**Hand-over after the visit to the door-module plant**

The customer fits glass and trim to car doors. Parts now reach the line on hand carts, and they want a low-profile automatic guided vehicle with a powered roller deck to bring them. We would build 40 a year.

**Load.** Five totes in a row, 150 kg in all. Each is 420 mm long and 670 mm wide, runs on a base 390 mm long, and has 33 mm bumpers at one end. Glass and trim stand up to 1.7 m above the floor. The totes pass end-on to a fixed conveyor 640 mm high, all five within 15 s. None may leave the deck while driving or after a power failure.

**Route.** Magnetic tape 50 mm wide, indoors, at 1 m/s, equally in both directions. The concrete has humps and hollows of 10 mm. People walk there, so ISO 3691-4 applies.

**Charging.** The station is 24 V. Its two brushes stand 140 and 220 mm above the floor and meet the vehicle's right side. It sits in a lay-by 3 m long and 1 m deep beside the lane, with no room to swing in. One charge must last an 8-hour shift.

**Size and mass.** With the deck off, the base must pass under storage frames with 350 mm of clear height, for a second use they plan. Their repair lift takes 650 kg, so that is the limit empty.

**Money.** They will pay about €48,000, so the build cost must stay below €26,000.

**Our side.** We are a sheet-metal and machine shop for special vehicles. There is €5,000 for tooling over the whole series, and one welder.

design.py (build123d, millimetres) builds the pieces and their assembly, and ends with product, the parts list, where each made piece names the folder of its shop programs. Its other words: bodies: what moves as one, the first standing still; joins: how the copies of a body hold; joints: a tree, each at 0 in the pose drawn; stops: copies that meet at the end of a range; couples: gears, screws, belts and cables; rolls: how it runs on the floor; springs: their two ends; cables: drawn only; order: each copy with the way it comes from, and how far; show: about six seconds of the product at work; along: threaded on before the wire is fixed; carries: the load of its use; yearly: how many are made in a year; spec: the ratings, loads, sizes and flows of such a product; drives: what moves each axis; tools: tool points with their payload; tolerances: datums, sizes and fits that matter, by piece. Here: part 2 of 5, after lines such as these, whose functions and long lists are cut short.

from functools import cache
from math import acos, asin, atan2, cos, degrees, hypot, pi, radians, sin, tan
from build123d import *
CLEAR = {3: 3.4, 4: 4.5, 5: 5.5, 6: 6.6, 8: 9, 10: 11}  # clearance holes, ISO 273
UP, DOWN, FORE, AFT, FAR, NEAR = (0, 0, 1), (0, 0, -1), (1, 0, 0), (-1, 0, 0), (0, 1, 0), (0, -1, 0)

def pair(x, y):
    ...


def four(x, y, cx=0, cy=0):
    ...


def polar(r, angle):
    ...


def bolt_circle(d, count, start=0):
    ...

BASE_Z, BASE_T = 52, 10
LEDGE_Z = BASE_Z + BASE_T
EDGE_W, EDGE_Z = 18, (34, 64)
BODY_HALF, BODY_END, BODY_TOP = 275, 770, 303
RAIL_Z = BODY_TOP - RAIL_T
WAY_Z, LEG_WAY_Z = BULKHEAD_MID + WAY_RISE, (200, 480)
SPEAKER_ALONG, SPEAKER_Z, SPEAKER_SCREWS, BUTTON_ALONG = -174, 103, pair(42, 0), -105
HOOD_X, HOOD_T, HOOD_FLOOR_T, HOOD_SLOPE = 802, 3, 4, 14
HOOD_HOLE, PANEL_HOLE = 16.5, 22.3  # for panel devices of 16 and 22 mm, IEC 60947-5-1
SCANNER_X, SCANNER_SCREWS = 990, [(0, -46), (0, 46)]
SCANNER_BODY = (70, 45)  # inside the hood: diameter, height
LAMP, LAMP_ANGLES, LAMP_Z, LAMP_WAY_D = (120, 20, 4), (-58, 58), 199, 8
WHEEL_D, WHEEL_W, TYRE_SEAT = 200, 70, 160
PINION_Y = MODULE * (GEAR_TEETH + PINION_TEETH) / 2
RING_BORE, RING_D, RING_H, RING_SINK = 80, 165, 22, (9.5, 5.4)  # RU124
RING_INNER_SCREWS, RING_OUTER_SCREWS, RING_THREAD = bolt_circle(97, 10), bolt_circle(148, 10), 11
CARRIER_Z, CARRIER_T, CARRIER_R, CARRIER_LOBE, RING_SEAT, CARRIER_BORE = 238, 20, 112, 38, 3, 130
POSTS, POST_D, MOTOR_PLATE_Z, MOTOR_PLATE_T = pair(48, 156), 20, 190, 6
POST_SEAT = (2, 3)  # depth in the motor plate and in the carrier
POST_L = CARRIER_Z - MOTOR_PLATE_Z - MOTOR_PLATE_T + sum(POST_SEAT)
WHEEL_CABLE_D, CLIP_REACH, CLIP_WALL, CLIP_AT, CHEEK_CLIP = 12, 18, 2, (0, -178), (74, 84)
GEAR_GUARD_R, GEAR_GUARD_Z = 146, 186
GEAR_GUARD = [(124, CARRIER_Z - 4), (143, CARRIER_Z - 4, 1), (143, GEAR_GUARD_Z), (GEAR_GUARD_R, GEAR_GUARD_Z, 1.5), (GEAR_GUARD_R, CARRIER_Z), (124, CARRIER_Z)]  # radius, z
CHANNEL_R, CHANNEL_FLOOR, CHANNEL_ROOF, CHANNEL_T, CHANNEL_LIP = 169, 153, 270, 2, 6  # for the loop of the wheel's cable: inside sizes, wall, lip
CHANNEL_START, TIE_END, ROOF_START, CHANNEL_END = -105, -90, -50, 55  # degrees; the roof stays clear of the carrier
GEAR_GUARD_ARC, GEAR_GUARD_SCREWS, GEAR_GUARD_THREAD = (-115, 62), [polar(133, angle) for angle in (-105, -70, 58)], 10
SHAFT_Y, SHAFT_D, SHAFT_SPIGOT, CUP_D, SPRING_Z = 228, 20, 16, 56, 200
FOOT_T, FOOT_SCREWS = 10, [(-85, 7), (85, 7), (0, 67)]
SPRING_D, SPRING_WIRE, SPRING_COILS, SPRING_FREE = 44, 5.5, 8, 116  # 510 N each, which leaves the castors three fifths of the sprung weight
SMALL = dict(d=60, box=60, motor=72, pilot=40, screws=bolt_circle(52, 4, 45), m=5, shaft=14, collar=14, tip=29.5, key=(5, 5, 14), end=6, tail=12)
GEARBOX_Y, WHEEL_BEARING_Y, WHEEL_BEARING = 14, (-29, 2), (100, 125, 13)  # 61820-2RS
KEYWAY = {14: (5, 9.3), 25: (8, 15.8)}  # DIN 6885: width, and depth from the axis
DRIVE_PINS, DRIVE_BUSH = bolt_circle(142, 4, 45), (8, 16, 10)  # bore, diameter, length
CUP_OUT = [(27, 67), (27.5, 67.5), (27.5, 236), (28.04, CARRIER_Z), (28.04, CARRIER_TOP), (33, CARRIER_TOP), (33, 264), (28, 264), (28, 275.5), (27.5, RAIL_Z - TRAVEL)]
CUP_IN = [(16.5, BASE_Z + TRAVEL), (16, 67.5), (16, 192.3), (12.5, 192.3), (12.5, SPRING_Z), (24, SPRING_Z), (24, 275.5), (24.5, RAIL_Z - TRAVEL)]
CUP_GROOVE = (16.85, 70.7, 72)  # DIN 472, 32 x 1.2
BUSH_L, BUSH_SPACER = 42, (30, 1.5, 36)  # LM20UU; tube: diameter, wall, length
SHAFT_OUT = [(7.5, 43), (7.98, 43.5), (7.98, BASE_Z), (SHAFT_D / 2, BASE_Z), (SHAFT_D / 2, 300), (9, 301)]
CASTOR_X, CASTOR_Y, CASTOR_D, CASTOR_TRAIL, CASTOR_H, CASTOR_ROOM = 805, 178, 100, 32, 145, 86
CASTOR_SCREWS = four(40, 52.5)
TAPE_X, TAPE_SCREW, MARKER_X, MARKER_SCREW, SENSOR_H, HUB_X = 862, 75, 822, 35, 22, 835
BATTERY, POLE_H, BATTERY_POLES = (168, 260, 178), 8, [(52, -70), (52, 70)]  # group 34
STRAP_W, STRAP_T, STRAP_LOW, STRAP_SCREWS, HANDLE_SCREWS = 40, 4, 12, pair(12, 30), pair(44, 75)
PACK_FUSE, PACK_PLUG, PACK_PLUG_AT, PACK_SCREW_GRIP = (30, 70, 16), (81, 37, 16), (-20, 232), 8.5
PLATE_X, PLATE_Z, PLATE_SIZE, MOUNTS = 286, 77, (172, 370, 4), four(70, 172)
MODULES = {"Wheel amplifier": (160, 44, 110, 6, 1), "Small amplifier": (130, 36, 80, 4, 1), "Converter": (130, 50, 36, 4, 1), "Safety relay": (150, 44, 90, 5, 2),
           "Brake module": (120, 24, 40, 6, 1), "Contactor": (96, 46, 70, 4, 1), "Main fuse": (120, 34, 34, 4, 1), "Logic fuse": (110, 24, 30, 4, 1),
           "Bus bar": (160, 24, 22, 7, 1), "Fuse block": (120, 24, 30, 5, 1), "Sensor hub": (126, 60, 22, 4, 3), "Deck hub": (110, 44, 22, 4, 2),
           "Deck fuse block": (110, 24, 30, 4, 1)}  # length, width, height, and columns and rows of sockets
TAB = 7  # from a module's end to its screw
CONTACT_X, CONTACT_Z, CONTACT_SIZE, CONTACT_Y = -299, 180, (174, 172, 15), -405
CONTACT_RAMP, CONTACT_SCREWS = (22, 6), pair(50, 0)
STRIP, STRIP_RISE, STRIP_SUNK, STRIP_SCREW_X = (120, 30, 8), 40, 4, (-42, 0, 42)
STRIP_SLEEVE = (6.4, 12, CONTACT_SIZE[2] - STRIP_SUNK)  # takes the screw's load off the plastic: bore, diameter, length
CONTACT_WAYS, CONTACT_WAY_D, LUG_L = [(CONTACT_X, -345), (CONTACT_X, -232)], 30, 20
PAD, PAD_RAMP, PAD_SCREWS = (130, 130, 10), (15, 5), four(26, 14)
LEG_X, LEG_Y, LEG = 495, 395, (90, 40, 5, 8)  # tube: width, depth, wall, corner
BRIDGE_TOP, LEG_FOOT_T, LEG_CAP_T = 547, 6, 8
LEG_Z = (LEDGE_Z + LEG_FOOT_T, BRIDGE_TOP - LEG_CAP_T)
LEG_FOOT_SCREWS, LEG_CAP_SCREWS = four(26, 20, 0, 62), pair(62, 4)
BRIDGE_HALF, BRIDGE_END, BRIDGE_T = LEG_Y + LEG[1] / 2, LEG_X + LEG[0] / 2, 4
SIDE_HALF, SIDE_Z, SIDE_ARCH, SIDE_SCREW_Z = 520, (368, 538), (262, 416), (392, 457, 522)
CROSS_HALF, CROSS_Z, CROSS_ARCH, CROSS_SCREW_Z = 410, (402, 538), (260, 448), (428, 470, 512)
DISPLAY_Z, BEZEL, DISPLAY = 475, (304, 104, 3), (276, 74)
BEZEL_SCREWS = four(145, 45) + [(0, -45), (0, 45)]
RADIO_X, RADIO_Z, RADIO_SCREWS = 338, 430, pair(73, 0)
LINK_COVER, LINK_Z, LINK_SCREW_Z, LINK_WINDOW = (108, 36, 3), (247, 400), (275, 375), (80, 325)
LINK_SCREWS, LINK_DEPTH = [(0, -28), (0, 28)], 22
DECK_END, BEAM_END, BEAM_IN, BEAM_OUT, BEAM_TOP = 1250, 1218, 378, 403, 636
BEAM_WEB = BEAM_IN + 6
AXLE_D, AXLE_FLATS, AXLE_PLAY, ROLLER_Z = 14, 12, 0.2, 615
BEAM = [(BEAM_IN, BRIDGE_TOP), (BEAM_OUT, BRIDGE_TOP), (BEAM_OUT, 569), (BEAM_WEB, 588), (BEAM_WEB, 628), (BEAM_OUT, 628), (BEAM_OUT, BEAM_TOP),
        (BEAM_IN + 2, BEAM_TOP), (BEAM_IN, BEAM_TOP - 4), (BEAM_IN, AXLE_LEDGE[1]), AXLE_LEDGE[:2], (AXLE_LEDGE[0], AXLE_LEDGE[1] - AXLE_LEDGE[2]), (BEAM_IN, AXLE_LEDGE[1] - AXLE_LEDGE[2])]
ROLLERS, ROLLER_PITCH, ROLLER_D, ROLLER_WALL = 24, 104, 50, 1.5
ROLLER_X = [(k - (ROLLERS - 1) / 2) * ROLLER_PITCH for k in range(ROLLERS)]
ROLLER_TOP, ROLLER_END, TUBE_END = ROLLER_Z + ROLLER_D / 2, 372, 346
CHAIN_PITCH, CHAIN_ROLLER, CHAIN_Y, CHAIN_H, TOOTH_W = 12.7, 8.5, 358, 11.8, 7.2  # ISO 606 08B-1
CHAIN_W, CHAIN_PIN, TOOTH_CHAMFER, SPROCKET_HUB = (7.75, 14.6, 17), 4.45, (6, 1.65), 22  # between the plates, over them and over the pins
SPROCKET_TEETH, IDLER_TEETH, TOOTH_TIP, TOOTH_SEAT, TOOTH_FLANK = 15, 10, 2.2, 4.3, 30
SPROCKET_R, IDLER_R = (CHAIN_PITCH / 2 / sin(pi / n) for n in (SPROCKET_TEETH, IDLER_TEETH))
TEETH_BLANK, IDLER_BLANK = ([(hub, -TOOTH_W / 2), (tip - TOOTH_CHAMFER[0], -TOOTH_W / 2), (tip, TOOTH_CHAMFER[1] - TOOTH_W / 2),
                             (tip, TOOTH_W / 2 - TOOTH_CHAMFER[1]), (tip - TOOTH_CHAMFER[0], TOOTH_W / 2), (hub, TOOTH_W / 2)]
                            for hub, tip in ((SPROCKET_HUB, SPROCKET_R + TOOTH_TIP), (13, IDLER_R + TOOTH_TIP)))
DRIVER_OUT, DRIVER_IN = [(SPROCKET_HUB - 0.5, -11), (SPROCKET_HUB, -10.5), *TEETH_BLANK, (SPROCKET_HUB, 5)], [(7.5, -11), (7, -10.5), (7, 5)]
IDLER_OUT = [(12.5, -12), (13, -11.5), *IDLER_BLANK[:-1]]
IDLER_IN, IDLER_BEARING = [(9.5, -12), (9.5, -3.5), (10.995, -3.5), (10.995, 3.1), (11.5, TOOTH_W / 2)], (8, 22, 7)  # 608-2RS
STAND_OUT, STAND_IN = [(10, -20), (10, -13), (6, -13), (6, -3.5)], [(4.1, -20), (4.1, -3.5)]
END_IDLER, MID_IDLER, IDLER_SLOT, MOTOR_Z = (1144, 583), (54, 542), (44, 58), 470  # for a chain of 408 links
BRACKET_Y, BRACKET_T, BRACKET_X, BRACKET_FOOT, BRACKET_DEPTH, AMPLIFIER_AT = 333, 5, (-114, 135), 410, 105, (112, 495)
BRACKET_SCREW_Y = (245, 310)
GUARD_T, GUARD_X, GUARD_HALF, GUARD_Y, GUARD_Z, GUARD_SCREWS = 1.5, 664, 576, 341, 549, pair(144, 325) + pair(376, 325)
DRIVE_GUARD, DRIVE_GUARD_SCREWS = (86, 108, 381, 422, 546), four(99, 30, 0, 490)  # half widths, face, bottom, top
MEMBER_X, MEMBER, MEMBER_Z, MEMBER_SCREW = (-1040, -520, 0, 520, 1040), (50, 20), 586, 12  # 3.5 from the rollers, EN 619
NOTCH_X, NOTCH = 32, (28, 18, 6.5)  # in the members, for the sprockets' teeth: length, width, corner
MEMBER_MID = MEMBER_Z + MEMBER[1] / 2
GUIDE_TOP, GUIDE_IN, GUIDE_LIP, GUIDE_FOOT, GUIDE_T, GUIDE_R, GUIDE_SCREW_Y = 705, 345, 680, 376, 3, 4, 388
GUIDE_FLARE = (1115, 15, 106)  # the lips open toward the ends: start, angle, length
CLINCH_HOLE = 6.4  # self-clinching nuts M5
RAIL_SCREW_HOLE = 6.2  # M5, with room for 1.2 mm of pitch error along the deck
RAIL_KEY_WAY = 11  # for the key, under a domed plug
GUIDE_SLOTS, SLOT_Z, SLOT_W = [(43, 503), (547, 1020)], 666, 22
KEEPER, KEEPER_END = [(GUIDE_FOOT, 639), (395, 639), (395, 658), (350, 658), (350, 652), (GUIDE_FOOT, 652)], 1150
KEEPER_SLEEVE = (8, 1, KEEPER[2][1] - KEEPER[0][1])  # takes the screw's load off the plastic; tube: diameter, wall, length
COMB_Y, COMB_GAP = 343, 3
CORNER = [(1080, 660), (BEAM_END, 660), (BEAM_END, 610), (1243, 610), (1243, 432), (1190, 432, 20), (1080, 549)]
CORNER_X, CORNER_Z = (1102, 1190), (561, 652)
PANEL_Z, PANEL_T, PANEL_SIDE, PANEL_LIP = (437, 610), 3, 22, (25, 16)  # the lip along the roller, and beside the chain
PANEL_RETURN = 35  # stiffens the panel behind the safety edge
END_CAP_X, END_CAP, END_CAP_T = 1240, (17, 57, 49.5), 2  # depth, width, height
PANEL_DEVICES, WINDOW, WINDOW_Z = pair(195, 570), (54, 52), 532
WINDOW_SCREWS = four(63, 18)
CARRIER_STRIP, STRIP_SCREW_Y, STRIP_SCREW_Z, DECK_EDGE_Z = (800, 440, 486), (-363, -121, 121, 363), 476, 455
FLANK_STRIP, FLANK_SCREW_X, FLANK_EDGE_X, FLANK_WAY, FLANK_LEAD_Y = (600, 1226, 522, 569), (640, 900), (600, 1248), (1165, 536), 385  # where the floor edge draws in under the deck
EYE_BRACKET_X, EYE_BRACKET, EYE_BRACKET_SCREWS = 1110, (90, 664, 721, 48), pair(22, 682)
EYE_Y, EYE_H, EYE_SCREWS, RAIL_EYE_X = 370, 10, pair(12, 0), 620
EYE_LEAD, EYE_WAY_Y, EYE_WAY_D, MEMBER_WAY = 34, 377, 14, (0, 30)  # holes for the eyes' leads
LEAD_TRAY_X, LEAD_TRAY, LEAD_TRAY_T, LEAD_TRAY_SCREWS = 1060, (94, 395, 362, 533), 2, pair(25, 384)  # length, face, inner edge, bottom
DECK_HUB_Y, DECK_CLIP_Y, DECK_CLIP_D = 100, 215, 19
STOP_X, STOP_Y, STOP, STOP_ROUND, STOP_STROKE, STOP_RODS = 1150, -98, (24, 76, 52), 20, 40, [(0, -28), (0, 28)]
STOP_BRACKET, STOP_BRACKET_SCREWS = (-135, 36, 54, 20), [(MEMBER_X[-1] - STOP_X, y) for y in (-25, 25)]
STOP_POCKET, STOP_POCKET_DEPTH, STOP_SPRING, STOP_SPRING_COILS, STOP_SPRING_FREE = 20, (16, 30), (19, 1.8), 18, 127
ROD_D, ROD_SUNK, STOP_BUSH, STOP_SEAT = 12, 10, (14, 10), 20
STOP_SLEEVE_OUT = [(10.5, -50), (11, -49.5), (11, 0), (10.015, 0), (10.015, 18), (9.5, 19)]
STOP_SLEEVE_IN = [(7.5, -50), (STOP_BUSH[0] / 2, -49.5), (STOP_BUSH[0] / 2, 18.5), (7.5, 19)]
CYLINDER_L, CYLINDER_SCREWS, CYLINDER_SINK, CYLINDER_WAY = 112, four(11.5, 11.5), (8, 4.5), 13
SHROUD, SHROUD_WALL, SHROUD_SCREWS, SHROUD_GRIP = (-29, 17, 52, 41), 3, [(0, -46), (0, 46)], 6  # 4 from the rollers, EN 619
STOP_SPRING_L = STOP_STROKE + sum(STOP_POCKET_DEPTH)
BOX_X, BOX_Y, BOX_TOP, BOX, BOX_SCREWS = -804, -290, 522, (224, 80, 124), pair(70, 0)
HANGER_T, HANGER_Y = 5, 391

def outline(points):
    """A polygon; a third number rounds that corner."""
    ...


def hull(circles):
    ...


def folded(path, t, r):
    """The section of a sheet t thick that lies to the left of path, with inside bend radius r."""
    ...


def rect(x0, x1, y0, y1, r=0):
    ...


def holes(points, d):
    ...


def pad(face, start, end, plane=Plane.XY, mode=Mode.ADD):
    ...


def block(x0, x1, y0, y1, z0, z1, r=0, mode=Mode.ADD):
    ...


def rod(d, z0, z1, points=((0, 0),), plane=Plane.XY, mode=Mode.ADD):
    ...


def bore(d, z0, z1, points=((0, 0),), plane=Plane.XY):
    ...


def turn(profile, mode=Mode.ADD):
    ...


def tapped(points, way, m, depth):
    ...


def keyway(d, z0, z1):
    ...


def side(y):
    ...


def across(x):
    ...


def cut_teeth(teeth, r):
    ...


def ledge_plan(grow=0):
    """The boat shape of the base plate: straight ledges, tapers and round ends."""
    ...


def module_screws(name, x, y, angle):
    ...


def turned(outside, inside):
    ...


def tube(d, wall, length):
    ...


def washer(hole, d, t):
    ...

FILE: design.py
@cache
def make_gear_guard():
    """A band round the steering gear, and outside it a channel in which the loop of the wheel's cable rolls."""
    r, t = GEAR_GUARD_R, CHANNEL_T
    outside, lip = CHANNEL_R + t, CHANNEL_FLOOR + CHANNEL_LIP
    wall = [(CHANNEL_R, GEAR_GUARD_Z), (outside, GEAR_GUARD_Z)]
    roof = [(r - t, CARRIER_Z), (r, CARRIER_Z), (r, CHANNEL_ROOF), (CHANNEL_R, CHANNEL_ROOF), *wall, (outside, CHANNEL_ROOF + t, t), (r - t, CHANNEL_ROOF + t, t)]
    floor = [(r - t, lip, 0.8), (r, lip, 0.8), (r, CHANNEL_FLOOR), (CHANNEL_R, CHANNEL_FLOOR), *wall, (outside, CHANNEL_FLOOR - t, t), (r - t, CHANNEL_FLOOR - t)]
    tie = [(r - t, GEAR_GUARD_Z), (outside, GEAR_GUARD_Z), (outside, GEAR_GUARD_Z + t), (r - t, GEAR_GUARD_Z + t)]  # carries the floor's open end
    with BuildPart() as guard:
        for section, start, end in ((GEAR_GUARD, *GEAR_GUARD_ARC), (roof, ROOF_START, CHANNEL_END), (floor, CHANNEL_START, CHANNEL_END), (tie, CHANNEL_START, TIE_END)):
            revolve(Plane.XZ.rotated((0, 0, start)) * outline(section), Axis.Z, end - start)
        bore(CLEAR[4], GEAR_GUARD[0][1], CARRIER_Z, GEAR_GUARD_SCREWS)
    return guard.part


@cache
def make_spring_cup():
    r, z0, z1 = CUP_GROOVE
    with BuildPart() as cup:
        turn(CUP_OUT + CUP_IN[::-1])
        bore(2 * r, z0, z1)
    return cup.part


SHAFT_THREAD = 20


@cache
def make_guide_shaft():
    with BuildPart() as shaft:
        turn([(0, SHAFT_OUT[0][1]), *SHAFT_OUT, (0, SHAFT_OUT[-1][1])])
        tapped([(0, 0, SHAFT_OUT[0][1])], UP, 8, SHAFT_THREAD)
    return shaft.part


@cache
def make_bush_spacer():
    return tube(*BUSH_SPACER)


@cache
def make_suspension_spring():
    return tube(SPRING_D, SPRING_WIRE, RAIL_Z - SPRING_Z)


@cache
def make_shaft_foot():
    with BuildPart() as foot:
        with BuildSketch():
            add(hull([(*FOOT_SCREWS[0], 17), (0, 0, 32), (*FOOT_SCREWS[1], 17), (*FOOT_SCREWS[2], 17)]))
            holes(FOOT_SCREWS, CLEAR[10])
            holes([(0, 0)], SHAFT_SPIGOT)
        extrude(amount=FOOT_T)
    return foot.part


MOTOR_PLATE = [(*POSTS[0], 14), (0, PINION_Y, 34), (*POSTS[1], 14), (0, PINION_Y, 34)]
MOTOR_PILOT, MOTOR_SCREWS = SMALL["pilot"] + 0.02, [(x, PINION_Y + y) for x, y in SMALL["screws"]]


@cache
def make_steering_motor_plate():
    """The seats of the gearbox and of the two posts set the gears' centre distance."""
    with BuildPart() as plate:
        with BuildSketch():
            add(hull(MOTOR_PLATE))
            holes([(0, PINION_Y)], MOTOR_PILOT)
            holes(MOTOR_SCREWS, CLEAR[5])
            holes(POSTS, CLEAR[8])
        extrude(amount=MOTOR_PLATE_T)
        bore(POST_D, MOTOR_PLATE_T - POST_SEAT[0], MOTOR_PLATE_T, POSTS)
    return plate.part


POST_R = POST_D / 2 - 0.01
POST_OUT, POST_IN = [(POST_R - 0.5, 0), (POST_R, 0.5), (POST_R, POST_L - 0.5), (POST_R - 0.5, POST_L)], [(CLEAR[8] / 2, 0), (CLEAR[8] / 2, POST_L)]


@cache
def make_motor_post():
    return turned(POST_OUT, POST_IN)


# Charging contacts
def ramped(length, height, t, ramp, plane=Plane.XZ, mode=Mode.ADD):
    """A plate whose ends are ramps for the charger's brushes."""
    x, (run, drop) = length / 2, ramp
    pad(outline([(-x, 0), (x, 0), (x, t - drop), (x - run, t), (run - x, t), (-x, t - drop)]), -height / 2, height / 2, plane, mode)


def countersink(points, m, top, sunk=0):
    head = 2.24 * m / 2 + sunk
    cone = Solid.make_cone(CLEAR[m] / 2, head, head - CLEAR[m] / 2)
    add([Pos(*p, top - head + CLEAR[m] / 2) * cone for p in points], mode=Mode.SUBTRACT)


STRIP_SCREWS = [(x, y) for x in STRIP_SCREW_X for y in (-STRIP_RISE, STRIP_RISE)]


@cache
def make_contact_block():
    length, height, t = CONTACT_SIZE
    with BuildPart() as plate:
        ramped(length, height, t, CONTACT_RAMP)
        ramped(height, length, t, CONTACT_RAMP, Plane.YZ, Mode.INTERSECT)
        with BuildSketch(Plane.XY.offset(t)):
            with Locations((0, -STRIP_RISE), (0, STRIP_RISE)):
                RectangleRounded(STRIP[0] + 0.4, STRIP[1] + 0.4, 8.2)
        extrude(amount=-STRIP_SUNK, mode=Mode.SUBTRACT)
        bore(STRIP_SLEEVE[1] + 0.2, 0, t, STRIP_SCREWS)
        bore(CLEAR[5], 0, t, CONTACT_SCREWS)
        countersink(CONTACT_SCREWS, 5, t)
    return plate.part


@cache
def make_contact_strip():
    screws = [(x, 0) for x in STRIP_SCREW_X]
    with BuildPart() as strip:
        with BuildSketch():
            RectangleRounded(*STRIP[:2], 8)
            holes(screws, CLEAR[6])
        extrude(amount=STRIP[2])
        chamfer(strip.faces().sort_by(Axis.Z)[-1].outer_wire().edges(), 2)
        countersink(screws, 6, STRIP[2])
    return strip.part


@cache
def make_strip_sleeve():
    return washer(*STRIP_SLEEVE)


@cache
def make_rubbing_pad():
    with BuildPart() as plate:
        ramped(*PAD, PAD_RAMP)
        bore(CLEAR[5], 0, PAD[2], PAD_SCREWS)
        countersink(PAD_SCREWS, 5, PAD[2])
    return plate.part


# Bridge
LEG_FACE_HOLES = [(0, z) for z in SIDE_SCREW_Z] + [(x, CONTACT_Z + z) for x, z in PAD_SCREWS]
LEG_END_HOLES = [(0, z) for z in CROSS_SCREW_Z + LINK_SCREW_Z]


@cache
def make_leg():
    """One drilling serves all four corners."""
    w, d, t, r = LEG
    with BuildPart() as leg:
        with BuildSketch(Plane.XY.offset(LEG_Z[0])):
            RectangleRounded(w, d, r)
            RectangleRounded(w - 2 * t, d - 2 * t, r - t, mode=Mode.SUBTRACT)
        extrude(amount=LEG_Z[1] - LEG_Z[0])
        bore(5, 0, d / 2, LEG_FACE_HOLES, Plane.XZ)
        bore(5, -w / 2, w / 2, LEG_END_HOLES, Plane.YZ)
        bore(25, -d / 2, 0, [(0, z) for z in LEG_WAY_Z], Plane.XZ)
    return leg.part


@cache
def make_leg_foot():
    with BuildPart() as foot:
        with BuildSketch():
            add(rect(-LEG[0] / 2, LEG[0] / 2, -LEG[1] / 2, 100, LEG[3]))
            holes(LEG_FOOT_SCREWS, CLEAR[10])
        extrude(amount=LEG_FOOT_T)
    return foot.part


@cache
def make_leg_cap():
    with BuildPart() as cap:
        with BuildSketch():
            add(rect(-76, 76, -LEG[1] / 2, 28, 4))
            holes(LEG_CAP_SCREWS, CLEAR[8])
        extrude(amount=LEG_CAP_T)
    return cap.part


def arched(half, heights, arch, r):
    """A plate with an arch in its lower edge."""
    span, rise = arch[0], arch[1] - heights[0]
    radius = (span ** 2 + rise ** 2) / (2 * rise)
    add(rect(-half, half, *heights, r))
    holes([(0, arch[1] - radius)], 2 * radius)


SIDE_SCREWS, CROSS_SCREWS = [p for z in SIDE_SCREW_Z for p in pair(LEG_X, z)], [p for z in CROSS_SCREW_Z for p in pair(LEG_Y, z)]


def side_plate(panel):
    with BuildPart() as plate:
        with BuildSketch():
            arched(SIDE_HALF, SIDE_Z, SIDE_ARCH, 20)
            holes(SIDE_SCREWS, CLEAR[5])
            if panel:
                with Locations((0, DISPLAY_Z)):
                    RectangleRounded(DISPLAY[0] + 1, DISPLAY[1] + 1, 2, mode=Mode.SUBTRACT)
                holes([(x, DISPLAY_Z + z) for x, z in BEZEL_SCREWS], CLEAR[4])
                holes([p for x, _ in RADIO_SCREWS for p in pair(RADIO_X + x, RADIO_Z)], CLEAR[4])
        extrude(amount=BRIDGE_T)
    return plate.part


@cache
def make_panel_side_plate():
    return side_plate(True)


@cache
def make_far_side_plate():
    return side_plate(False)


@cache
def make_cross_plate():
    with BuildPart() as plate:
        with BuildSketch():
            arched(CROSS_HALF, CROSS_Z, CROSS_ARCH, 8)
            holes(CROSS_SCREWS, CLEAR[5])
        extrude(amount=BRIDGE_T)
    return plate.part


@cache
def make_display_bezel():
    with BuildPart() as bezel:
        with BuildSketch():
            RectangleRounded(*BEZEL[:2], 3)
            RectangleRounded(DISPLAY[0] + 1, DISPLAY[1] + 1, 2, mode=Mode.SUBTRACT)
            holes(BEZEL_SCREWS, CLEAR[4])
        extrude(amount=BEZEL[2])
    return bezel.part


@cache
def make_link_cover():
    """Carries the optical link that talks to the charger; its face is at y = 0 and the leg at x = 0."""
    w, d, t = LINK_COVER
    x, z = -LINK_WINDOW[0], LINK_WINDOW[1]
    screws = [(d / 2, h) for h in LINK_SCREW_Z]
    with BuildPart() as cover:
        with BuildSketch(Plane.XY.offset(LINK_Z[0])):
            add(folded([(-w, d), (-w, 0), (0, 0), (0, d)], t, t))
        extrude(amount=LINK_Z[1] - LINK_Z[0])
        pad(rect(x - 15, x + 15, z - 17, z + 17, 2), -t, 0, Plane.XZ, Mode.SUBTRACT)
        bore(3, -t, 0, [(x, z + v) for _, v in LINK_SCREWS], Plane.XZ)
        bore(CLEAR[5], -t, 0, screws, Plane.YZ)
        bore(12, -w, t - w, screws, Plane.YZ)  # for the key
    return cover.part


# Deck
BEAM_THREAD = 14
BEAM_SIDE_HOLES = {CLEAR[8]: [(x, ROLLER_Z) for x in ROLLER_X], CLEAR[6]: [(x + s * MEMBER_SCREW, MEMBER_MID) for x in MEMBER_X for s in (-1, 1)]}
BEAM_FOOT_SCREWS = [p for x, y in LEG_CAP_SCREWS for p in pair(LEG_X + x, LEG_Y - y)]
BEAM_HANGER_SCREWS = [p for x, _ in BOX_SCREWS for p in pair(BOX_X + x, HANGER_Y)]
BEAM_TRAY_SCREWS = [p for x, y in LEAD_TRAY_SCREWS for p in pair(LEAD_TRAY_X + x, y)]
BEAM_CORNER_SCREWS = [p for x in CORNER_X for p in pair(x, CORNER_Z[0])]
BEAM_FLANK_SCREWS = [p for x in FLANK_SCREW_X for p in pair(x, CORNER_Z[0])]


@cache
def make_deck_beam():
    """The far beam; turned round, it is the near one."""
    with BuildPart() as beam:
        with BuildSketch(Plane.YZ):
            add(outline(BEAM))
        extrude(amount=BEAM_END, both=True)
        for d, points in BEAM_SIDE_HOLES.items():
            bore(d, 0, BEAM_WEB - BEAM_IN, points, side(BEAM_WEB))
        bore(8, 0, BEAM_OUT - BEAM_IN, pair(*END_IDLER), side(BEAM_OUT))
        bore(5, BEAM[4][1], BEAM_TOP, [(x, GUIDE_SCREW_Y) for x in MEMBER_X])
        tapped([(x, y, BRIDGE_TOP) for x, y in BEAM_FOOT_SCREWS], UP, 8, BEAM_THREAD)
        tapped([(x, y, BRIDGE_TOP) for x, y in BEAM_HANGER_SCREWS], UP, 6, BEAM_THREAD)
        tapped([(x, y, BRIDGE_TOP) for x, y in BEAM_TRAY_SCREWS], UP, 5, BEAM_THREAD)
        tapped([(x, BEAM_OUT, z) for x, z in BEAM_CORNER_SCREWS + BEAM_FLANK_SCREWS], NEAR, 5, BEAM_THREAD)
    return beam.part


MEMBER_THREAD = 16
MEMBER_TAPS = {3: [(0, x) for x, _ in EYE_SCREWS], 4: module_screws("Deck hub", 0, DECK_HUB_Y, 90) + bolt_circle(2 * GUARD_SCREWS[0][1], 2, 90),
               5: [(0, -DECK_CLIP_Y), (0, DECK_CLIP_Y)], 8: [(0, y) for y in (*BRACKET_SCREW_Y, *[STOP_Y + v for _, v in STOP_BRACKET_SCREWS])]}
UNDER_THREAD, EYE_THREAD = {4: 9, 5: 12}, 9


@cache
def make_cross_member():
    with BuildPart() as member:
        with BuildSketch(Plane.XZ):
            Rectangle(*MEMBER)
        extrude(amount=BEAM_IN, both=True)
        with BuildSketch():
            with Locations(*four(NOTCH_X, CHAIN_Y)):
                RectangleRounded(*NOTCH)
        extrude(amount=MEMBER[1] / 2, both=True, mode=Mode.SUBTRACT)
        for s, way in ((-1, FAR), (1, NEAR)):
            tapped([(x, s * BEAM_IN, 0) for x, _ in pair(MEMBER_SCREW, 0)], way, 6, MEMBER_THREAD)
        bore(8, -MEMBER[1] / 2, MEMBER[1] / 2, MEMBER_TAPS[8] + [MEMBER_WAY])
        tapped([(*p, MEMBER[1] / 2) for p in MEMBER_TAPS[3]], DOWN, 3, EYE_THREAD)
        for m, depth in UNDER_THREAD.items():
            tapped([(*p, -MEMBER[1] / 2) for p in MEMBER_TAPS[m]], UP, m, depth)
    return member.part


@cache
def make_drive_sprocket():
    with BuildPart() as sprocket:
        turn(DRIVER_OUT + DRIVER_IN[::-1])
        cut_teeth(SPROCKET_TEETH, SPROCKET_R)
        keyway(SMALL["shaft"], DRIVER_IN[0][1], DRIVER_IN[-1][1])
    return sprocket.part


@cache
def make_idler():
    with BuildPart() as idler:
        turn(IDLER_OUT + IDLER_IN[::-1])
        cut_teeth(IDLER_TEETH, IDLER_R)
    return idler.part


@cache
def make_idler_stand():
    return turned(STAND_OUT, STAND_IN)


@cache
def make_motor_bracket():
    """The two idlers slide inward in their slots to tension the chain; together they take up more than two links."""
    face = side(BRACKET_Y + BRACKET_T)
    path = [(BRACKET_Y + BRACKET_T, BRACKET_FOOT), (BRACKET_Y + BRACKET_T, MEMBER_Z), (BRACKET_Y + BRACKET_T - BRACKET_DEPTH, MEMBER_Z)]
    with BuildPart() as bracket:
        pad(folded(path, BRACKET_T, BRACKET_T), *BRACKET_X, Plane.YZ)
        with BuildSketch(face):
            with Locations(*pair(sum(IDLER_SLOT) / 2, MID_IDLER[1])):
                SlotCenterToCenter(IDLER_SLOT[1] - IDLER_SLOT[0], CLEAR[8])
        extrude(amount=BRACKET_T, mode=Mode.SUBTRACT)
        bore(SMALL["pilot"] + 0.2, 0, BRACKET_T, [(0, MOTOR_Z)], face)
        bore(CLEAR[5], 0, BRACKET_T, [(x, MOTOR_Z + z) for x, z in SMALL["screws"]], face)
        bore(4, 0, BRACKET_T, module_screws("Small amplifier", *AMPLIFIER_AT, 90) + DRIVE_GUARD_SCREWS, face)
        bore(CLEAR[8], MEMBER_Z - BRACKET_T, MEMBER_Z, [(0, y) for y in BRACKET_SCREW_Y])
    return bracket.part


@cache
def make_chain_guard():
    """A trough round the chain's return run; it serves either half of the deck."""
    inner, flange = GUARD_Y - GUARD_T, GUARD_SCREWS[-1][0] + 15
    with BuildPart() as guard:
        pad(folded([(inner, MEMBER_Z - 6), (inner, GUARD_Z), (BEAM_IN - 1, GUARD_Z)], GUARD_T, GUARD_T), -GUARD_HALF, GUARD_HALF, Plane.YZ)
        pad(folded([(GUARD_Y, GUARD_Z + 10), (GUARD_Y, MEMBER_Z), (GUARD_Y - 26, MEMBER_Z)], GUARD_T, GUARD_T), -flange, flange, Plane.YZ)
        bore(CLEAR[4], MEMBER_Z - GUARD_T, MEMBER_Z, GUARD_SCREWS)
    return guard.part


@cache
def make_drive_guard():
    """Covers the drive sprocket and its two idlers."""
    (x, brim, face, low, high), y = DRIVE_GUARD, BRACKET_Y + BRACKET_T + GUARD_T
    with BuildPart() as guard:
        pad(folded([(brim, y), (x, y), (x, face), (-x, face), (-x, y), (-brim, y)], GUARD_T, GUARD_T), low + 5, high)
        pad(folded([(y, low), (face, low), (face, low + 10)], GUARD_T, GUARD_T), 5 - x, x - 5, Plane.YZ)
        bore(CLEAR[4], 0, GUARD_T, DRIVE_GUARD_SCREWS, side(y))
    return guard.part


RAIL_NUTS = [p for x in CORNER_X for p in pair(x, CORNER_Z[1])] + [p for x, z in EYE_BRACKET_SCREWS for p in pair(EYE_BRACKET_X + x, z)]
RAIL_WAYS = [p for x in (RAIL_EYE_X, EYE_BRACKET_X) for p in pair(x + EYE_LEAD, EYE_WAY_Y)]


@cache
def make_guide_rail():
    (start, angle, length), root, relief = GUIDE_FLARE, GUIDE_T + GUIDE_R + 2, GUIDE_T + 0.5
    path = [(GUIDE_FOOT, BEAM_TOP), (BEAM_OUT, BEAM_TOP), (BEAM_OUT, GUIDE_TOP), (GUIDE_IN + root, GUIDE_TOP)]
    lip = folded([(root + GUIDE_T, GUIDE_TOP), (0, GUIDE_TOP), (0, GUIDE_LIP)], GUIDE_T, GUIDE_R)
    screws = [(x, GUIDE_SCREW_Y) for x in MEMBER_X]
    with BuildPart() as rail:
        pad(folded(path, GUIDE_T, GUIDE_R), -BEAM_END, BEAM_END, Plane.YZ)
        for s in (-1, 1):
            flare = Plane((s * start, GUIDE_IN, 0), x_dir=polar(1, 90 + s * angle), z_dir=polar(1, s * angle))
            pad(rect(-length, root, GUIDE_LIP, GUIDE_TOP), -s * length, 2 * s * length, flare, Mode.SUBTRACT)
            pad(lip, s * relief, s * length, flare)
        pad(Pos(GUIDE_IN, 0) * lip, relief - start, start - relief, Plane.YZ)
        with BuildSketch(side(BEAM_OUT)):
            for start, end in GUIDE_SLOTS:
                with Locations(*pair((start + end) / 2, SLOT_Z)):
                    RectangleRounded(end - start, SLOT_W, 8)
        extrude(amount=GUIDE_T, mode=Mode.SUBTRACT)
        bore(CLINCH_HOLE, 0, GUIDE_T, RAIL_NUTS, side(BEAM_OUT))
        bore(RAIL_SCREW_HOLE, BEAM_TOP, BEAM_TOP + GUIDE_T, screws)
        bore(RAIL_KEY_WAY, GUIDE_TOP - GUIDE_T, GUIDE_TOP, screws)
        bore(3, GUIDE_TOP - GUIDE_T, GUIDE_TOP, [p for x, _ in EYE_SCREWS for p in pair(RAIL_EYE_X + x, EYE_Y)])
        bore(EYE_WAY_D, GUIDE_TOP - GUIDE_T, GUIDE_TOP, RAIL_WAYS)
    return rail.part


@cache
def make_chain_keeper():
    """Holds the chain down on the sprockets."""
    with BuildPart() as keeper:
        with BuildSketch(Plane.YZ):
            add(outline(KEEPER))
        extrude(amount=KEEPER_END, both=True)
        bore(KEEPER_SLEEVE[0] + 0.2, KEEPER[0][1], KEEPER[2][1], [(x, GUIDE_SCREW_Y) for x in MEMBER_X])
    return keeper.part


@cache
def make_keeper_sleeve():
    return tube(*KEEPER_SLEEVE)


@cache
def make_sprocket_guard():
    """A comb that drops over the rollers and shuts off the chain's driving run."""
    top, r = KEEPER[2][1] + GUARD_T, ROLLER_D / 2 + COMB_GAP
    with BuildPart() as guard:
        pad(folded([(KEEPER[2][0], top), (COMB_Y, top), (COMB_Y, MEMBER_Z + 1)], GUARD_T, GUARD_T), -BEAM_END, BEAM_END, Plane.YZ)
        with BuildSketch(side(COMB_Y + GUARD_T)):
            with Locations(*[(x, ROLLER_Z - r) for x in ROLLER_X]):
                SlotCenterToCenter(2 * r, 2 * r, rotation=90)
            with Locations(*[(x, MEMBER_MID) for x in MEMBER_X]):
                Rectangle(ROLLER_PITCH - r, MEMBER[1] + COMB_GAP)
        extrude(amount=GUARD_T, mode=Mode.SUBTRACT)
        bore(RAIL_SCREW_HOLE, top - GUARD_T, top, [(x, GUIDE_SCREW_Y) for x in MEMBER_X])
    return guard.part

@cache
def make_corner_plate():
    with BuildPart() as plate:
        with BuildSketch():
            add(outline(CORNER))
            holes([(x, z) for x in CORNER_X for z in CORNER_Z], CLEAR[5])
            holes([FLANK_WAY], 8)
        extrude(amount=PANEL_T)
    return plate.part


@cache
def make_end_panel():
    half, (low, high), relief = BEAM_OUT + 2 * PANEL_T, PANEL_Z, PANEL_T + GUIDE_R + 2
    w, h = WINDOW
    with BuildPart() as panel:
        pad(folded([(-PANEL_SIDE, -half), (0, -half), (0, half), (-PANEL_SIDE, half)], PANEL_T, GUIDE_R), low + relief, high - relief)
        pad(folded([(-PANEL_RETURN, low), (0, low), (0, high), (-PANEL_LIP[1], high)], PANEL_T, GUIDE_R), relief - half, half - relief, Plane.XZ)
        block(-PANEL_LIP[0], -PANEL_LIP[1], -COMB_Y, COMB_Y, high - PANEL_T, high)
        pad(rect(-w / 2, w / 2, WINDOW_Z - h / 2, WINDOW_Z + h / 2, 3), -PANEL_T, 0, Plane.YZ, Mode.SUBTRACT)
        bore(PANEL_HOLE, -PANEL_T, 0, PANEL_DEVICES, Plane.YZ)
        bore(CLEAR[4], -PANEL_T, 0, [(y, WINDOW_Z + z) for y, z in WINDOW_SCREWS], Plane.YZ)
        bore(CLINCH_HOLE, -PANEL_T, 0, [(y, STRIP_SCREW_Z) for y in STRIP_SCREW_Y], Plane.YZ)
        bore(8, -PANEL_T, 0, [(y, DECK_EDGE_Z) for y in (-FLANK_LEAD_Y, 0, FLANK_LEAD_Y)], Plane.YZ)
    return panel.part


@cache
def make_end_cap():
    """Stands on the panel's lip and shuts the end of the beam; on the far side it covers the chain."""
    (depth, width, top), t = END_CAP, END_CAP_T
    half, relief = width / 2, 2 * t + 1
    with BuildPart() as cap:
        pad(folded([(-depth, -half), (0, -half), (0, half), (-depth, half)], t, t), 0, top - relief)
        pad(folded([(0, 0), (0, top), (-depth, top)], t, t), relief - half, half - relief, Plane.XZ)
    return cap.part


@cache
def make_lead_tray():
    """Carries an end eye's lead along under the beam."""
    (length, face, edge, low), t = LEAD_TRAY, LEAD_TRAY_T
    with BuildPart() as tray:
        pad(folded([(face, low), (face, BRIDGE_TOP), (edge, BRIDGE_TOP)], t, t), -length / 2, length / 2, Plane.YZ)
        bore(CLEAR[5], BRIDGE_TOP - t, BRIDGE_TOP, LEAD_TRAY_SCREWS)
    return tray.part


@cache
def make_edge_carrier():
    length, low, high = CARRIER_STRIP
    with BuildPart() as strip:
        with BuildSketch():
            add(rect(-length / 2, length / 2, low, high, 2))
            holes([(y, STRIP_SCREW_Z) for y in STRIP_SCREW_Y], CLEAR[5])
            holes([(y, DECK_EDGE_Z) for y in (-FLANK_LEAD_Y, 0, FLANK_LEAD_Y)], 9)
        extrude(amount=PANEL_T)
    return strip.part


@cache
def make_flank_carrier():
    """Lies on the corner plate, and on spacers along the beam."""
    with BuildPart() as strip:
        with BuildSketch():
            add(rect(*FLANK_STRIP, 2))
            holes([(x, CORNER_Z[0]) for x in FLANK_SCREW_X + CORNER_X], CLEAR[5])
            holes([FLANK_WAY], 8)
        extrude(amount=PANEL_T)
    return strip.part


@cache
def make_eye_bracket():
    w, low, high, reach = EYE_BRACKET
    y = BEAM_OUT + GUIDE_T
    with BuildPart() as bracket:
        pad(folded([(y, low), (y, high), (y - reach, high)], GUIDE_T, GUIDE_R), -w / 2, w / 2, Plane.YZ)
        bore(CLEAR[5], 0, GUIDE_T, EYE_BRACKET_SCREWS, side(y))
        bore(CLEAR[3], high - GUIDE_T, high, [(x, EYE_Y) for x, _ in EYE_SCREWS])
    return bracket.part


STOP_FACE = [(-STOP[1] / 2, 0), (STOP[1] / 2, 0), (STOP[1] / 2, STOP[2], STOP_ROUND), (-STOP[1] / 2, STOP[2], STOP_ROUND)]
STOP_THREAD, ROD_THREAD, SHROUD_THREAD = 15, 19, 12


@cache
def make_stop_block():
    with BuildPart() as stop:
        with BuildSketch(Plane.YZ):
            add(outline(STOP_FACE))
        extrude(amount=STOP[0] / 2, both=True)
        bore(STOP_POCKET, 0, STOP_POCKET_DEPTH[1])
        tapped([(0, 0, STOP_POCKET_DEPTH[1])], UP, 6, STOP_THREAD)
        bore(ROD_D, 0, ROD_SUNK, STOP_RODS)
        tapped([(*p, ROD_SUNK) for p in STOP_RODS], UP, 10, ROD_THREAD)
    return stop.part


@cache
def make_stop_bracket():
    x0, x1, half, t = STOP_BRACKET
    with BuildPart() as bracket:
        with BuildSketch():
            add(rect(x0, x1, -half, half, 6))
            holes(STOP_BRACKET_SCREWS, CLEAR[8])
            holes(STOP_RODS, STOP_SEAT)
            holes(CYLINDER_SCREWS, CLEAR[4])
            holes([(0, 0)], CYLINDER_WAY)
        extrude(amount=t)
        bore(STOP_POCKET, t - STOP_POCKET_DEPTH[0], t)
        bore(CYLINDER_SINK[0], t - CYLINDER_SINK[1], t, CYLINDER_SCREWS)
        tapped([(*p, t) for p in SHROUD_SCREWS], DOWN, 4, SHROUD_THREAD)
    return bracket.part


@cache
def make_stop_sleeve():
    """Holds a bush at each end."""
    return turned(STOP_SLEEVE_OUT, STOP_SLEEVE_IN)


@cache
def make_stop_shroud():
    """Fills the space between the stop and the two rollers."""
    (x0, x1, half, h), x, y = SHROUD, STOP[0] / 2 + 1, STOP[1] / 2 + 1
    with BuildPart() as shroud:
        block(x0, x1, -half, half, 0, h, 3)
        block(-x, x, -y, y, 0, h, mode=Mode.SUBTRACT)
        block(x0 + SHROUD_WALL, -x - SHROUD_WALL, SHROUD_WALL - half, half - SHROUD_WALL, 0, h - SHROUD_WALL, 2, Mode.SUBTRACT)
        bore(CLEAR[4], 0, h, SHROUD_SCREWS)
        bore(CAP_HEAD[4] + 1, SHROUD_GRIP, h, SHROUD_SCREWS)
    return shroud.part


@cache
def make_stop_spring():
    return tube(*STOP_SPRING, STOP_SPRING_L)


@cache
def make_box_hanger():
    screws = BOX_SCREWS + [(x, -HANGER_Y - BOX_Y) for x, _ in BOX_SCREWS]
    with BuildPart() as hanger:
        with BuildSketch():
            add(rect(BOX_SCREWS[0][0] - 15, BOX_SCREWS[1][0] + 15, -BEAM_OUT - BOX_Y, 15, 5))
            holes(screws, CLEAR[6])
        extrude(amount=HANGER_T)
    return hanger.part


# Standard parts
CAP_HEAD = {3: 5.5, 4: 7, 5: 8.5, 6: 10, 8: 13, 10: 16}
BUTTON_HEAD = {3: 5.7, 4: 7.6, 5: 9.5, 6: 10.5, 8: 14}
HEX_HEAD = {6: (10, 4), 8: (13, 5.3), 10: (16, 6.4)}
SOCKET = {3: 2.5, 4: 3, 5: 4, 6: 5, 8: 6, 10: 8}
THICK_WASHER, WIDE_WASHER, SPRING_WASHER = (8.4, 23, 4), (6.4, 18, 1.6), (6.4, 14, 1.5)  # DIN 6340, DIN 9021, DIN 6796
LOCK_WASHERS = {6: (6.5, 10.8, 1.8), 10: (10.7, 16.6, 2)}  # DIN 25201 wedge-locking pairs


def hexagon(flats):
    return outline(bolt_circle(flats / cos(pi / 6), 6))


@cache
def make_screw(standard, m, length):
    shank = [(0, -length), (m / 2 - 0.4, -length), (m / 2, 0.4 - length)]
    with BuildPart() as screw:
        if standard == "ISO4762":
            turn([*shank, (m / 2, 0), (CAP_HEAD[m] / 2, 0), (CAP_HEAD[m] / 2, m), (0, m)])
            pad(hexagon(SOCKET[m]), 0.45 * m, m, mode=Mode.SUBTRACT)
        elif standard == "ISO7380":
            r, h = BUTTON_HEAD[m] / 2, 0.55 * m
            turn([*shank, (m / 2, 0), (r, 0), (r, 0.15 * h), (0.8 * r, 0.6 * h), (0.48 * r, h), (0, h)])
            pad(hexagon(0.6 * m), 0.4 * h, h, mode=Mode.SUBTRACT)
        elif standard == "ISO10642":
            turn([*shank, (m / 2, -0.62 * m), (1.12 * m, 0), (0, 0)])
            pad(hexagon(0.6 * m), -0.44 * m, 0, mode=Mode.SUBTRACT)
        else:
            turn([*shank, (m / 2, 0), (0, 0)])
            pad(hexagon(HEX_HEAD[m][0]), 0, HEX_HEAD[m][1])
    return screw.part


@cache
def make_ring(inside, outside, height):
    with BuildPart() as ring:
        rod(outside, 0, height)
        bore(inside, 0, height)
    return ring.part


@cache
def make_pin(d, length):
    with BuildPart() as pin:
        turn([(0, 0), (0.4 * d, 0), (d / 2, 0.1 * d), (d / 2, length - 0.1 * d), (0.4 * d, length), (0, length)])
    return pin.part


@cache
def make_nut(m, flats, height):
    with BuildPart() as nut:
        pad(hexagon(flats), 0, height)
        bore(m, 0, height)
    return nut.part


@cache
def make_lock_nut(m, flats, height, collar):
    with BuildPart() as nut:
        pad(hexagon(flats), 0, height)
        rod(0.9 * flats, height, collar)
        bore(m, 0, collar)
    return nut.part


@cache
def make_clinch_nut():
    with BuildPart() as nut:
        add(make_knob((CLINCH_HOLE, -0.9, 0), (8.7, 0, 2)))
        bore(5, -0.9, 2)
    return nut.part


@cache
def make_cable_lug():
    with BuildPart() as lug:
        pad(hull([(0, 0, 6), (-3, -10, 0), (3, -10, 0)]), 0, 1.5)
        rod(8, 8, LUG_L, [(0, 4)], Plane.XZ)
        bore(6.4, 0, 1.5)
    return lug.part


@cache
def make_knob(*steps):
    """A round bought part as (diameter, from, to) steps along Z."""
    with BuildPart() as part:
        for step in steps:
            rod(*step)
    return part.part


def key_box(size, tight=0):
    (w, h, length), top = size["key"], KEYWAY[size["shaft"]][1] - 0.3
    return top - h, top, (tight - w) / 2, (w - tight) / 2, size["collar"] + 0.7, size["collar"] + 0.7 + length


def make_key(size):
    with BuildPart() as key:
        block(*key_box(size))
    return key.part


# Gearmotors, with the gearbox face at z = 0 and the shaft up, and the bought parts of the running gear
def make_gearbox(size):
    d, length = size["d"], size["box"]
    with BuildPart() as box:
        rod(d, -length, 0)
        rod(size["pilot"], 0, 3)
        bore(d - 16, 6 - length, -16)
        bore(size["shaft"] + 5.05, -16, 3)
        bore(12.05, -length, 6 - length)
        bore(size["m"], -12, 0, size["screws"])
    return box.part


def make_output(size):
    with BuildPart() as shaft:
        rod(size["d"] - 18, -40, -16.1)
        rod(size["shaft"] + 5, -16.1, size["collar"])
        rod(size["shaft"], size["collar"], size["tip"])
        block(*key_box(size, 0.03), mode=Mode.SUBTRACT)
        bore(size["end"], size["tip"] - 20, size["tip"])
        bore(12.1, -40, -30)
    return shaft.part


def make_stator(size):
    h, top = size["d"] / 2, -size["box"]
    end = top - size["motor"]
    with BuildPart() as stator:
        block(-h, h, -h, h, end, top, 8)
        block(-14, 14, -h - 18, -h, end + 12, end + 42, 2)  # plugs for power and feedback
        bore(h + 2, end + 8, top - 8)
        bore(12.05, end, top)
    return stator.part


def make_rotor(size):
    top = -size["box"]
    with BuildPart() as rotor:
        rod(12, top - size["motor"] - size["tail"], -30.1)
        rod(size["d"] / 2 + 1, top - size["motor"] + 8.1, top - 8.1)
    return rotor.part


@cache
def make_slewing_inner():
    with BuildPart() as ring:
        turn([(RING_BORE / 2, 0), (60, 0), (60, 7), (64, 11), (60, 15), (60, RING_H), (RING_BORE / 2, RING_H)])
        bore(CLEAR[5], 0, RING_H, RING_INNER_SCREWS)
        bore(RING_SINK[0], RING_H - RING_SINK[1], RING_H, RING_INNER_SCREWS)
    return ring.part


@cache
def make_slewing_outer():
    with BuildPart() as ring:
        turn([(60.04, 0), (RING_D / 2, 0), (RING_D / 2, RING_H), (60.04, RING_H), (60.04, 15), (64.04, 11), (60.04, 7)])
        bore(CLEAR[5], 0, RING_H, RING_OUTER_SCREWS)
        bore(RING_SINK[0], 0, RING_SINK[1], RING_OUTER_SCREWS)
    return ring.part


def raceway(gap=0):
    r, middle = 54.25 + gap, WHEEL_BEARING[2] / 2
    return [(r, 0), (r, middle - 3), (r + 3, middle), (r, middle + 3), (r, WHEEL_BEARING[2])]


@cache
def make_wheel_bearing_inner():
    bore_d, _, width = WHEEL_BEARING
    return turned(raceway(), [(bore_d / 2, 0), (bore_d / 2, width)])


@cache
def make_wheel_bearing_outer():
    _, d, width = WHEEL_BEARING
    return turned([(d / 2, 0), (d / 2, width)], raceway(0.03))


@cache
def make_drive_bush():
    """Its rubber is squeezed by the pin and by the disc."""
    bore_d, d, length = DRIVE_BUSH
    return make_ring(bore_d - 0.2, d + 0.4, length)


@cache
def make_tyre():
    r, seat, w = WHEEL_D / 2, TYRE_SEAT / 2 + 0.04, WHEEL_W / 2
    with BuildPart() as tyre:
        turn([(seat, -w), (r, -w, 6), (r, w, 6), (seat, w)])
    return tyre.part


@cache
def make_circlip(inside, outside, t):
    with BuildPart() as clip:
        add(make_ring(inside, outside, t))
        block(0, outside, -4, 4, 0, t, mode=Mode.SUBTRACT)
    return clip.part


@cache
def make_cable_clip(d):
    loop = (CLIP_REACH, d / 2 + CLIP_WALL)
    with BuildPart() as clip:
        block(-7, 7, -8, CLIP_REACH, 0, CLIP_WALL)
        rod(d + 2 * CLIP_WALL, -7, 7, [loop], Plane.YZ)
        bore(d, -7, 7, [loop], Plane.YZ)
        bore(CLEAR[5], 0, CLIP_WALL)
    return clip.part


@cache
def make_castor_plate():
    with BuildPart() as plate:
        block(-55, 55, -67.5, 67.5, CASTOR_H - 6, CASTOR_H, 12)
        rod(84, 129, CASTOR_H - 6)
        rod(20, 118.9, 129)
        rod(36, 113, 118.9)
        bore(CLEAR[10], CASTOR_H - 6, CASTOR_H, CASTOR_SCREWS)
    return plate.part


@cache
def make_castor_fork():
    axle = (-CASTOR_TRAIL, CASTOR_D / 2)
    with BuildPart() as fork:
        rod(84, 119, 128.95)
        for y in (-24, 19):
            pad(hull([(*axle, 14), (34, 120, 0), (-34, 120, 0)]), y, y + 5, Plane.XZ)
        rod(12, -24, 24, [axle], Plane.XZ)
        bore(20.05, 119, 129)
    return fork.part


@cache
def make_castor_wheel():
    r = CASTOR_D / 2
    with BuildPart() as wheel:
        turn([(6.03, -18.9), (16, -18.9), (16, -16), (r, -16, 5), (r, 16, 5), (16, 16), (16, 18.9), (6.03, 18.9)])
    return wheel.part


@cache
def make_roller_tube():
    with BuildPart() as shell:
        rod(ROLLER_D, -ROLLER_END, TUBE_END)
        bore(ROLLER_D - 2 * ROLLER_WALL, 20 - ROLLER_END, TUBE_END - 20)
        bore(AXLE_D + 0.06, -ROLLER_END, TUBE_END)
    return shell.part


@cache
def make_roller_sprocket():
    start, end, r = TUBE_END - CHAIN_Y, ROLLER_END - CHAIN_Y, AXLE_D / 2 + 0.03
    with BuildPart() as sprocket:
        turn([(r, start), (SPROCKET_HUB, start), *TEETH_BLANK, (SPROCKET_HUB, end), (r, end)])
        cut_teeth(SPROCKET_TEETH, SPROCKET_R)
    return sprocket.part


AXLE_END, AXLE_THREAD = BEAM_IN - AXLE_PLAY / 2, 18


@cache
def make_roller_axle():
    with BuildPart() as axle:
        rod(AXLE_D, -AXLE_END, AXLE_END)
        with Locations(*[(0, y, z) for y, z in four(AXLE_FLATS, ROLLER_END + AXLE_D / 2)]):
            Box(AXLE_D, AXLE_FLATS, AXLE_D, mode=Mode.SUBTRACT)
        bore(8, AXLE_END - AXLE_THREAD, AXLE_END)
        bore(8, -AXLE_END, AXLE_THREAD - AXLE_END)
    return axle.part


def chain_wheels(grow=0):
    """The chain's way, anticlockwise as seen from the panel side."""
    (x, z), (u, v) = END_IDLER, MID_IDLER
    return [(ROLLER_X[-1], ROLLER_Z, SPROCKET_R + grow), (ROLLER_X[0], ROLLER_Z, SPROCKET_R + grow), (-x, z, IDLER_R + grow), (-u, v, grow - IDLER_R),
            (0, MOTOR_Z, SPROCKET_R + grow), (u, v, grow - IDLER_R), (x, z, IDLER_R + grow)]


@cache
def make_chain():
    """Two rows of link plates, with the rollers and pins of the free runs."""
    top, low = ROLLER_Z + SPROCKET_R, END_IDLER[1] - IDLER_R
    rollers = [(x + ROLLER_PITCH / 2 + k * CHAIN_PITCH, top) for x in ROLLER_X[:-1] for k in (-1, 0, 1)]
    rollers += [p for k in range(7, 88, 2) for p in pair(k * CHAIN_PITCH, low)]
    inner, outer, pins = (w / 2 for w in CHAIN_W)
    with BuildPart() as chain:
        with BuildSketch() as plates:
            add(hull(chain_wheels(CHAIN_H / 2)))
            add(hull(chain_wheels(-CHAIN_H / 2)), mode=Mode.SUBTRACT)
        for z in ((-outer, -inner), (inner, outer)):
            pad(plates.face(), *z)
        rod(CHAIN_ROLLER, -inner, inner, rollers)
        rod(CHAIN_PIN, -pins, pins, rollers)
    return chain.part


CYLINDER_PLUGS = [(-72, y, -53) for y in (-10, 10)]  # supply and signals


@cache
def make_stop_cylinder():
    """A screw in a square column, and beside it the motor, which turns it by a belt."""
    with BuildPart() as cylinder:
        block(-16, 16, -16, 16, -CYLINDER_L, 0, 3)
        block(-62, -20, -21, 21, -CYLINDER_L, -36, 4)
        block(-62, 18, -18, 18, -CYLINDER_L - 12, -CYLINDER_L, 6)
        rod(12, CYLINDER_PLUGS[0][0], -62, [p[1:] for p in CYLINDER_PLUGS], Plane.YZ)
        bore(10.05, 8 - CYLINDER_L, 0)
        bore(4, -12, 0, CYLINDER_SCREWS)
    return cylinder.part


PUSH_ROD_TOP = STOP_BRACKET[3] + STOP_STROKE + STOP_POCKET_DEPTH[1]
ROD_L = STOP_BRACKET[3] - STOP_SLEEVE_OUT[0][1] + STOP_STROKE + ROD_SUNK


@cache
def make_stop_rod():
    """The cylinder's rod, with a floating joint that screws into the stop."""
    return make_knob((10, -60, PUSH_ROD_TOP - 20), (12, PUSH_ROD_TOP - 20, PUSH_ROD_TOP), (6, PUSH_ROD_TOP, PUSH_ROD_TOP + 12))


@cache
def make_shoulder_screw():
    with BuildPart() as screw:
        add(make_knob((18, 0, 9), (ROD_D - 0.03, -ROD_L, 0), (10, -ROD_L - 16, -ROD_L)))
        pad(hexagon(6), 4, 9, mode=Mode.SUBTRACT)
    return screw.part


@cache
def make_battery():
    x, y, h = BATTERY
    with BuildPart() as battery:
        block(-x / 2, x / 2, -y / 2, y / 2, 0, h, 6)
        fillet(battery.faces().sort_by(Axis.Z)[-1].edges(), 4)
        rod(18, h, h + POLE_H, BATTERY_POLES)
    return battery.part


@cache
def make_tray_handle():
    x = HANDLE_SCREWS[1][0]
    with BuildPart() as handle:
        pad(folded([(x + 5, 0), (x + 5, 40), (-x - 5, 40), (-x - 5, 0)], 10, 4), -5, 5, Plane.XZ)
        bore(5, 0, 10, pair(x, 0))
    return handle.part


@cache
def make_pack_part(size, screws):
    """A fuse holder or plug that is screwed on the strap."""
    x, y, h = size
    with BuildPart() as part:
        block(-x / 2, x / 2, -y / 2, y / 2, 0, h, 3)
        bore(CLEAR[4], 0, h, screws)
        bore(CAP_HEAD[4] + 1, PACK_SCREW_GRIP, h, screws)
    return part.part


SOCKET_PITCH, SOCKET_H = (24, 20), 8


def socket_pitch(name):
    return min(SOCKET_PITCH[0], (MODULES[name][0] - 4 * TAB) // MODULES[name][3])


def sockets(name):
    """One for each lead, row by row."""
    columns, rows = MODULES[name][3:]
    return [((i - (columns - 1) / 2) * socket_pitch(name), (j - (rows - 1) / 2) * SOCKET_PITCH[1]) for j in range(rows) for i in range(columns)]


@cache
def make_module(name):
    """A bought box on two screw tabs, with its sockets on top."""
    length, w, h = MODULES[name][:3]
    x, half = length / 2 - 2 * TAB, socket_pitch(name) / 2 - 3
    with BuildPart() as module:
        block(-length / 2, length / 2, -w / 2, w / 2, 0, 3, 2)
        block(-x, x, -w / 2, w / 2, 3, h, 2)
        for u, v in sockets(name):
            block(u - half, u + half, v - 7, v + 7, h, h + SOCKET_H, 1)
        if "amplifier" in name:
            for k in range(-4, 5):
                block(k * 10 - 3, k * 10 + 3, w / 2 - 8, w / 2, 10, h, mode=Mode.SUBTRACT)
        bore(CLEAR[4], 0, 3, module_screws(name, 0, 0, 0))
    return module.part


@cache
def make_rubber_mount():
    with BuildPart() as mount:
        add(make_knob((20, 0, PLATE_Z - LEDGE_Z), (6, -9, 0)))
        bore(6, 5, PLATE_Z - LEDGE_Z)
    return mount.part


@cache
def make_grommet(d, wall):
    r, lip, barb = d / 2, d / 2 + 3, d / 2 + 0.6
    with BuildPart() as grommet:
        turn([(r - 3, -2), (r - 0.4, -2), (barb, 0), (r, 0), (r, wall), (lip, wall), (lip, wall + 2), (r - 3, wall + 2)])
    return grommet.part


@cache
def make_floor_sensor(screw, width):
    with BuildPart() as sensor:
        block(-width / 2, width / 2, -screw - 12, screw + 12, 0, SENSOR_H, 4)
        bore(CLEAR[5], 0, SENSOR_H, [(0, -screw), (0, screw)])
        bore(10, SENSOR_H - 6, SENSOR_H, [(0, -screw), (0, screw)])
    return sensor.part


# Bought fittings
@cache
def make_floor_edge():
    """Half of the black sensing edge, with a tongue under the base plate."""
    with BuildPart() as edge:
        pad(ledge_plan(EDGE_W), *EDGE_Z)
        fillet(edge.edges().filter_by(Plane.XY), 7)
        pad(ledge_plan(), BASE_Z, EDGE_Z[1], mode=Mode.SUBTRACT)
        pad(ledge_plan(-12), EDGE_Z[0], BASE_Z, mode=Mode.SUBTRACT)
        split(bisect_by=across(0.5))
    return edge.part


@cache
def make_deck_edge():
    half = CARRIER_STRIP[0] / 2
    with BuildPart() as edge:
        pad(rect(0, 10, -8, 8), -half, half, Plane.XZ)
        rod(30, -half - 3, half + 3, [(20, 0)], Plane.XZ)
    return edge.part


@cache
def make_flank_edge():
    half = (FLANK_EDGE_X[1] - FLANK_EDGE_X[0]) / 2
    with BuildPart() as edge:
        pad(rect(0, 10, -8, 8), -half, half, Plane.XZ)
        rod(25, -half, half, [(17.5, 0)], Plane.XZ)
    return edge.part


@cache
def make_speaker():
    with BuildPart() as speaker:
        block(-47, 47, -28, 28, 0, 2, 6)
        block(-33, 33, -21, 21, -12, 0, 4)
        bore(3.5, 1, 2, [(7 * i, 7 * j) for i in range(-4, 5) for j in range(-2, 3)])
        bore(CLEAR[3], 0, 2, SPEAKER_SCREWS)
    return speaker.part


@cache
def make_scanner():
    with BuildPart() as scanner:
        block(-38, 38, -53, 53, 0, 4, 12)
        turn([(0, 4), (38, 4), (38, 22), (35, 24), (33, 52, 6), (0, 52)])
        rod(SCANNER_BODY[0], -SCANNER_BODY[1], 0)
        bore(CLEAR[4], 0, 4, SCANNER_SCREWS)
    return scanner.part


@cache
def make_lamp():
    """A strip lamp as it lies on the skirt, about the hood's axis; its lead leaves through the stem."""
    (length, h, t), r = LAMP, BODY_HALF + 0.05
    with BuildPart() as lamp:
        turn([(r, -h / 2), (r + t / 2, -h / 2), (r + t / 2, -h / 4), (r + t, 1 - h / 4), (r + t, h / 4 - 1), (r + t / 2, h / 4), (r + t / 2, h / 2), (r, h / 2)])
        pad(rect(-length / 2, length / 2, -h / 2 - 1, h / 2 + 1, 7), 0, r + 2 * t, Plane.YZ, Mode.INTERSECT)
        rod(LAMP_WAY_D - 1, BODY_HALF - 2 * HOOD_T, r + 1, plane=Plane.YZ)
    return lamp.part


@cache
def make_pendant_socket():
    """With the pendant's plug in it, and its dust cap beside it on a tether."""
    cap = (-8, -26)
    with BuildPart() as outlet:
        add(make_knob((22, 0, 6), (16, -12, 0), (18, 6, 48)))
        pad(hull([(0, 0, 2), (*cap, 2)]), 0, 1)
        rod(22, 0, 6, [cap])
    return outlet.part


@cache
def make_dome_plug():
    """Four fingers snap in under the rail's top."""
    r, tip = RAIL_KEY_WAY / 2 - 0.05, -GUIDE_T - 3
    with BuildPart() as dome:
        turn([(0, 0), (r - 0.8, 0), (r - 0.8, tip), (r - 0.3, tip), (r + 0.4, -GUIDE_T), (r, -GUIDE_T), (r, 0), (6.5, 0), (6.5, 0.5), (4.5, 2.2), (0, 3)])
        for x, y in ((2 * r, 1), (1, 2 * r)):
            block(-x, x, -y, y, tip, 0, mode=Mode.SUBTRACT)
    return dome.part


@cache
def make_key_switch(thread):
    with BuildPart() as switch:
        add(make_knob((thread + 7, 0, 8), (thread, -14, 0), (thread - 2, -32, -14)))
        block(-11, 11, -1.2, 1.2, 8, 28, 1)
    return switch.part
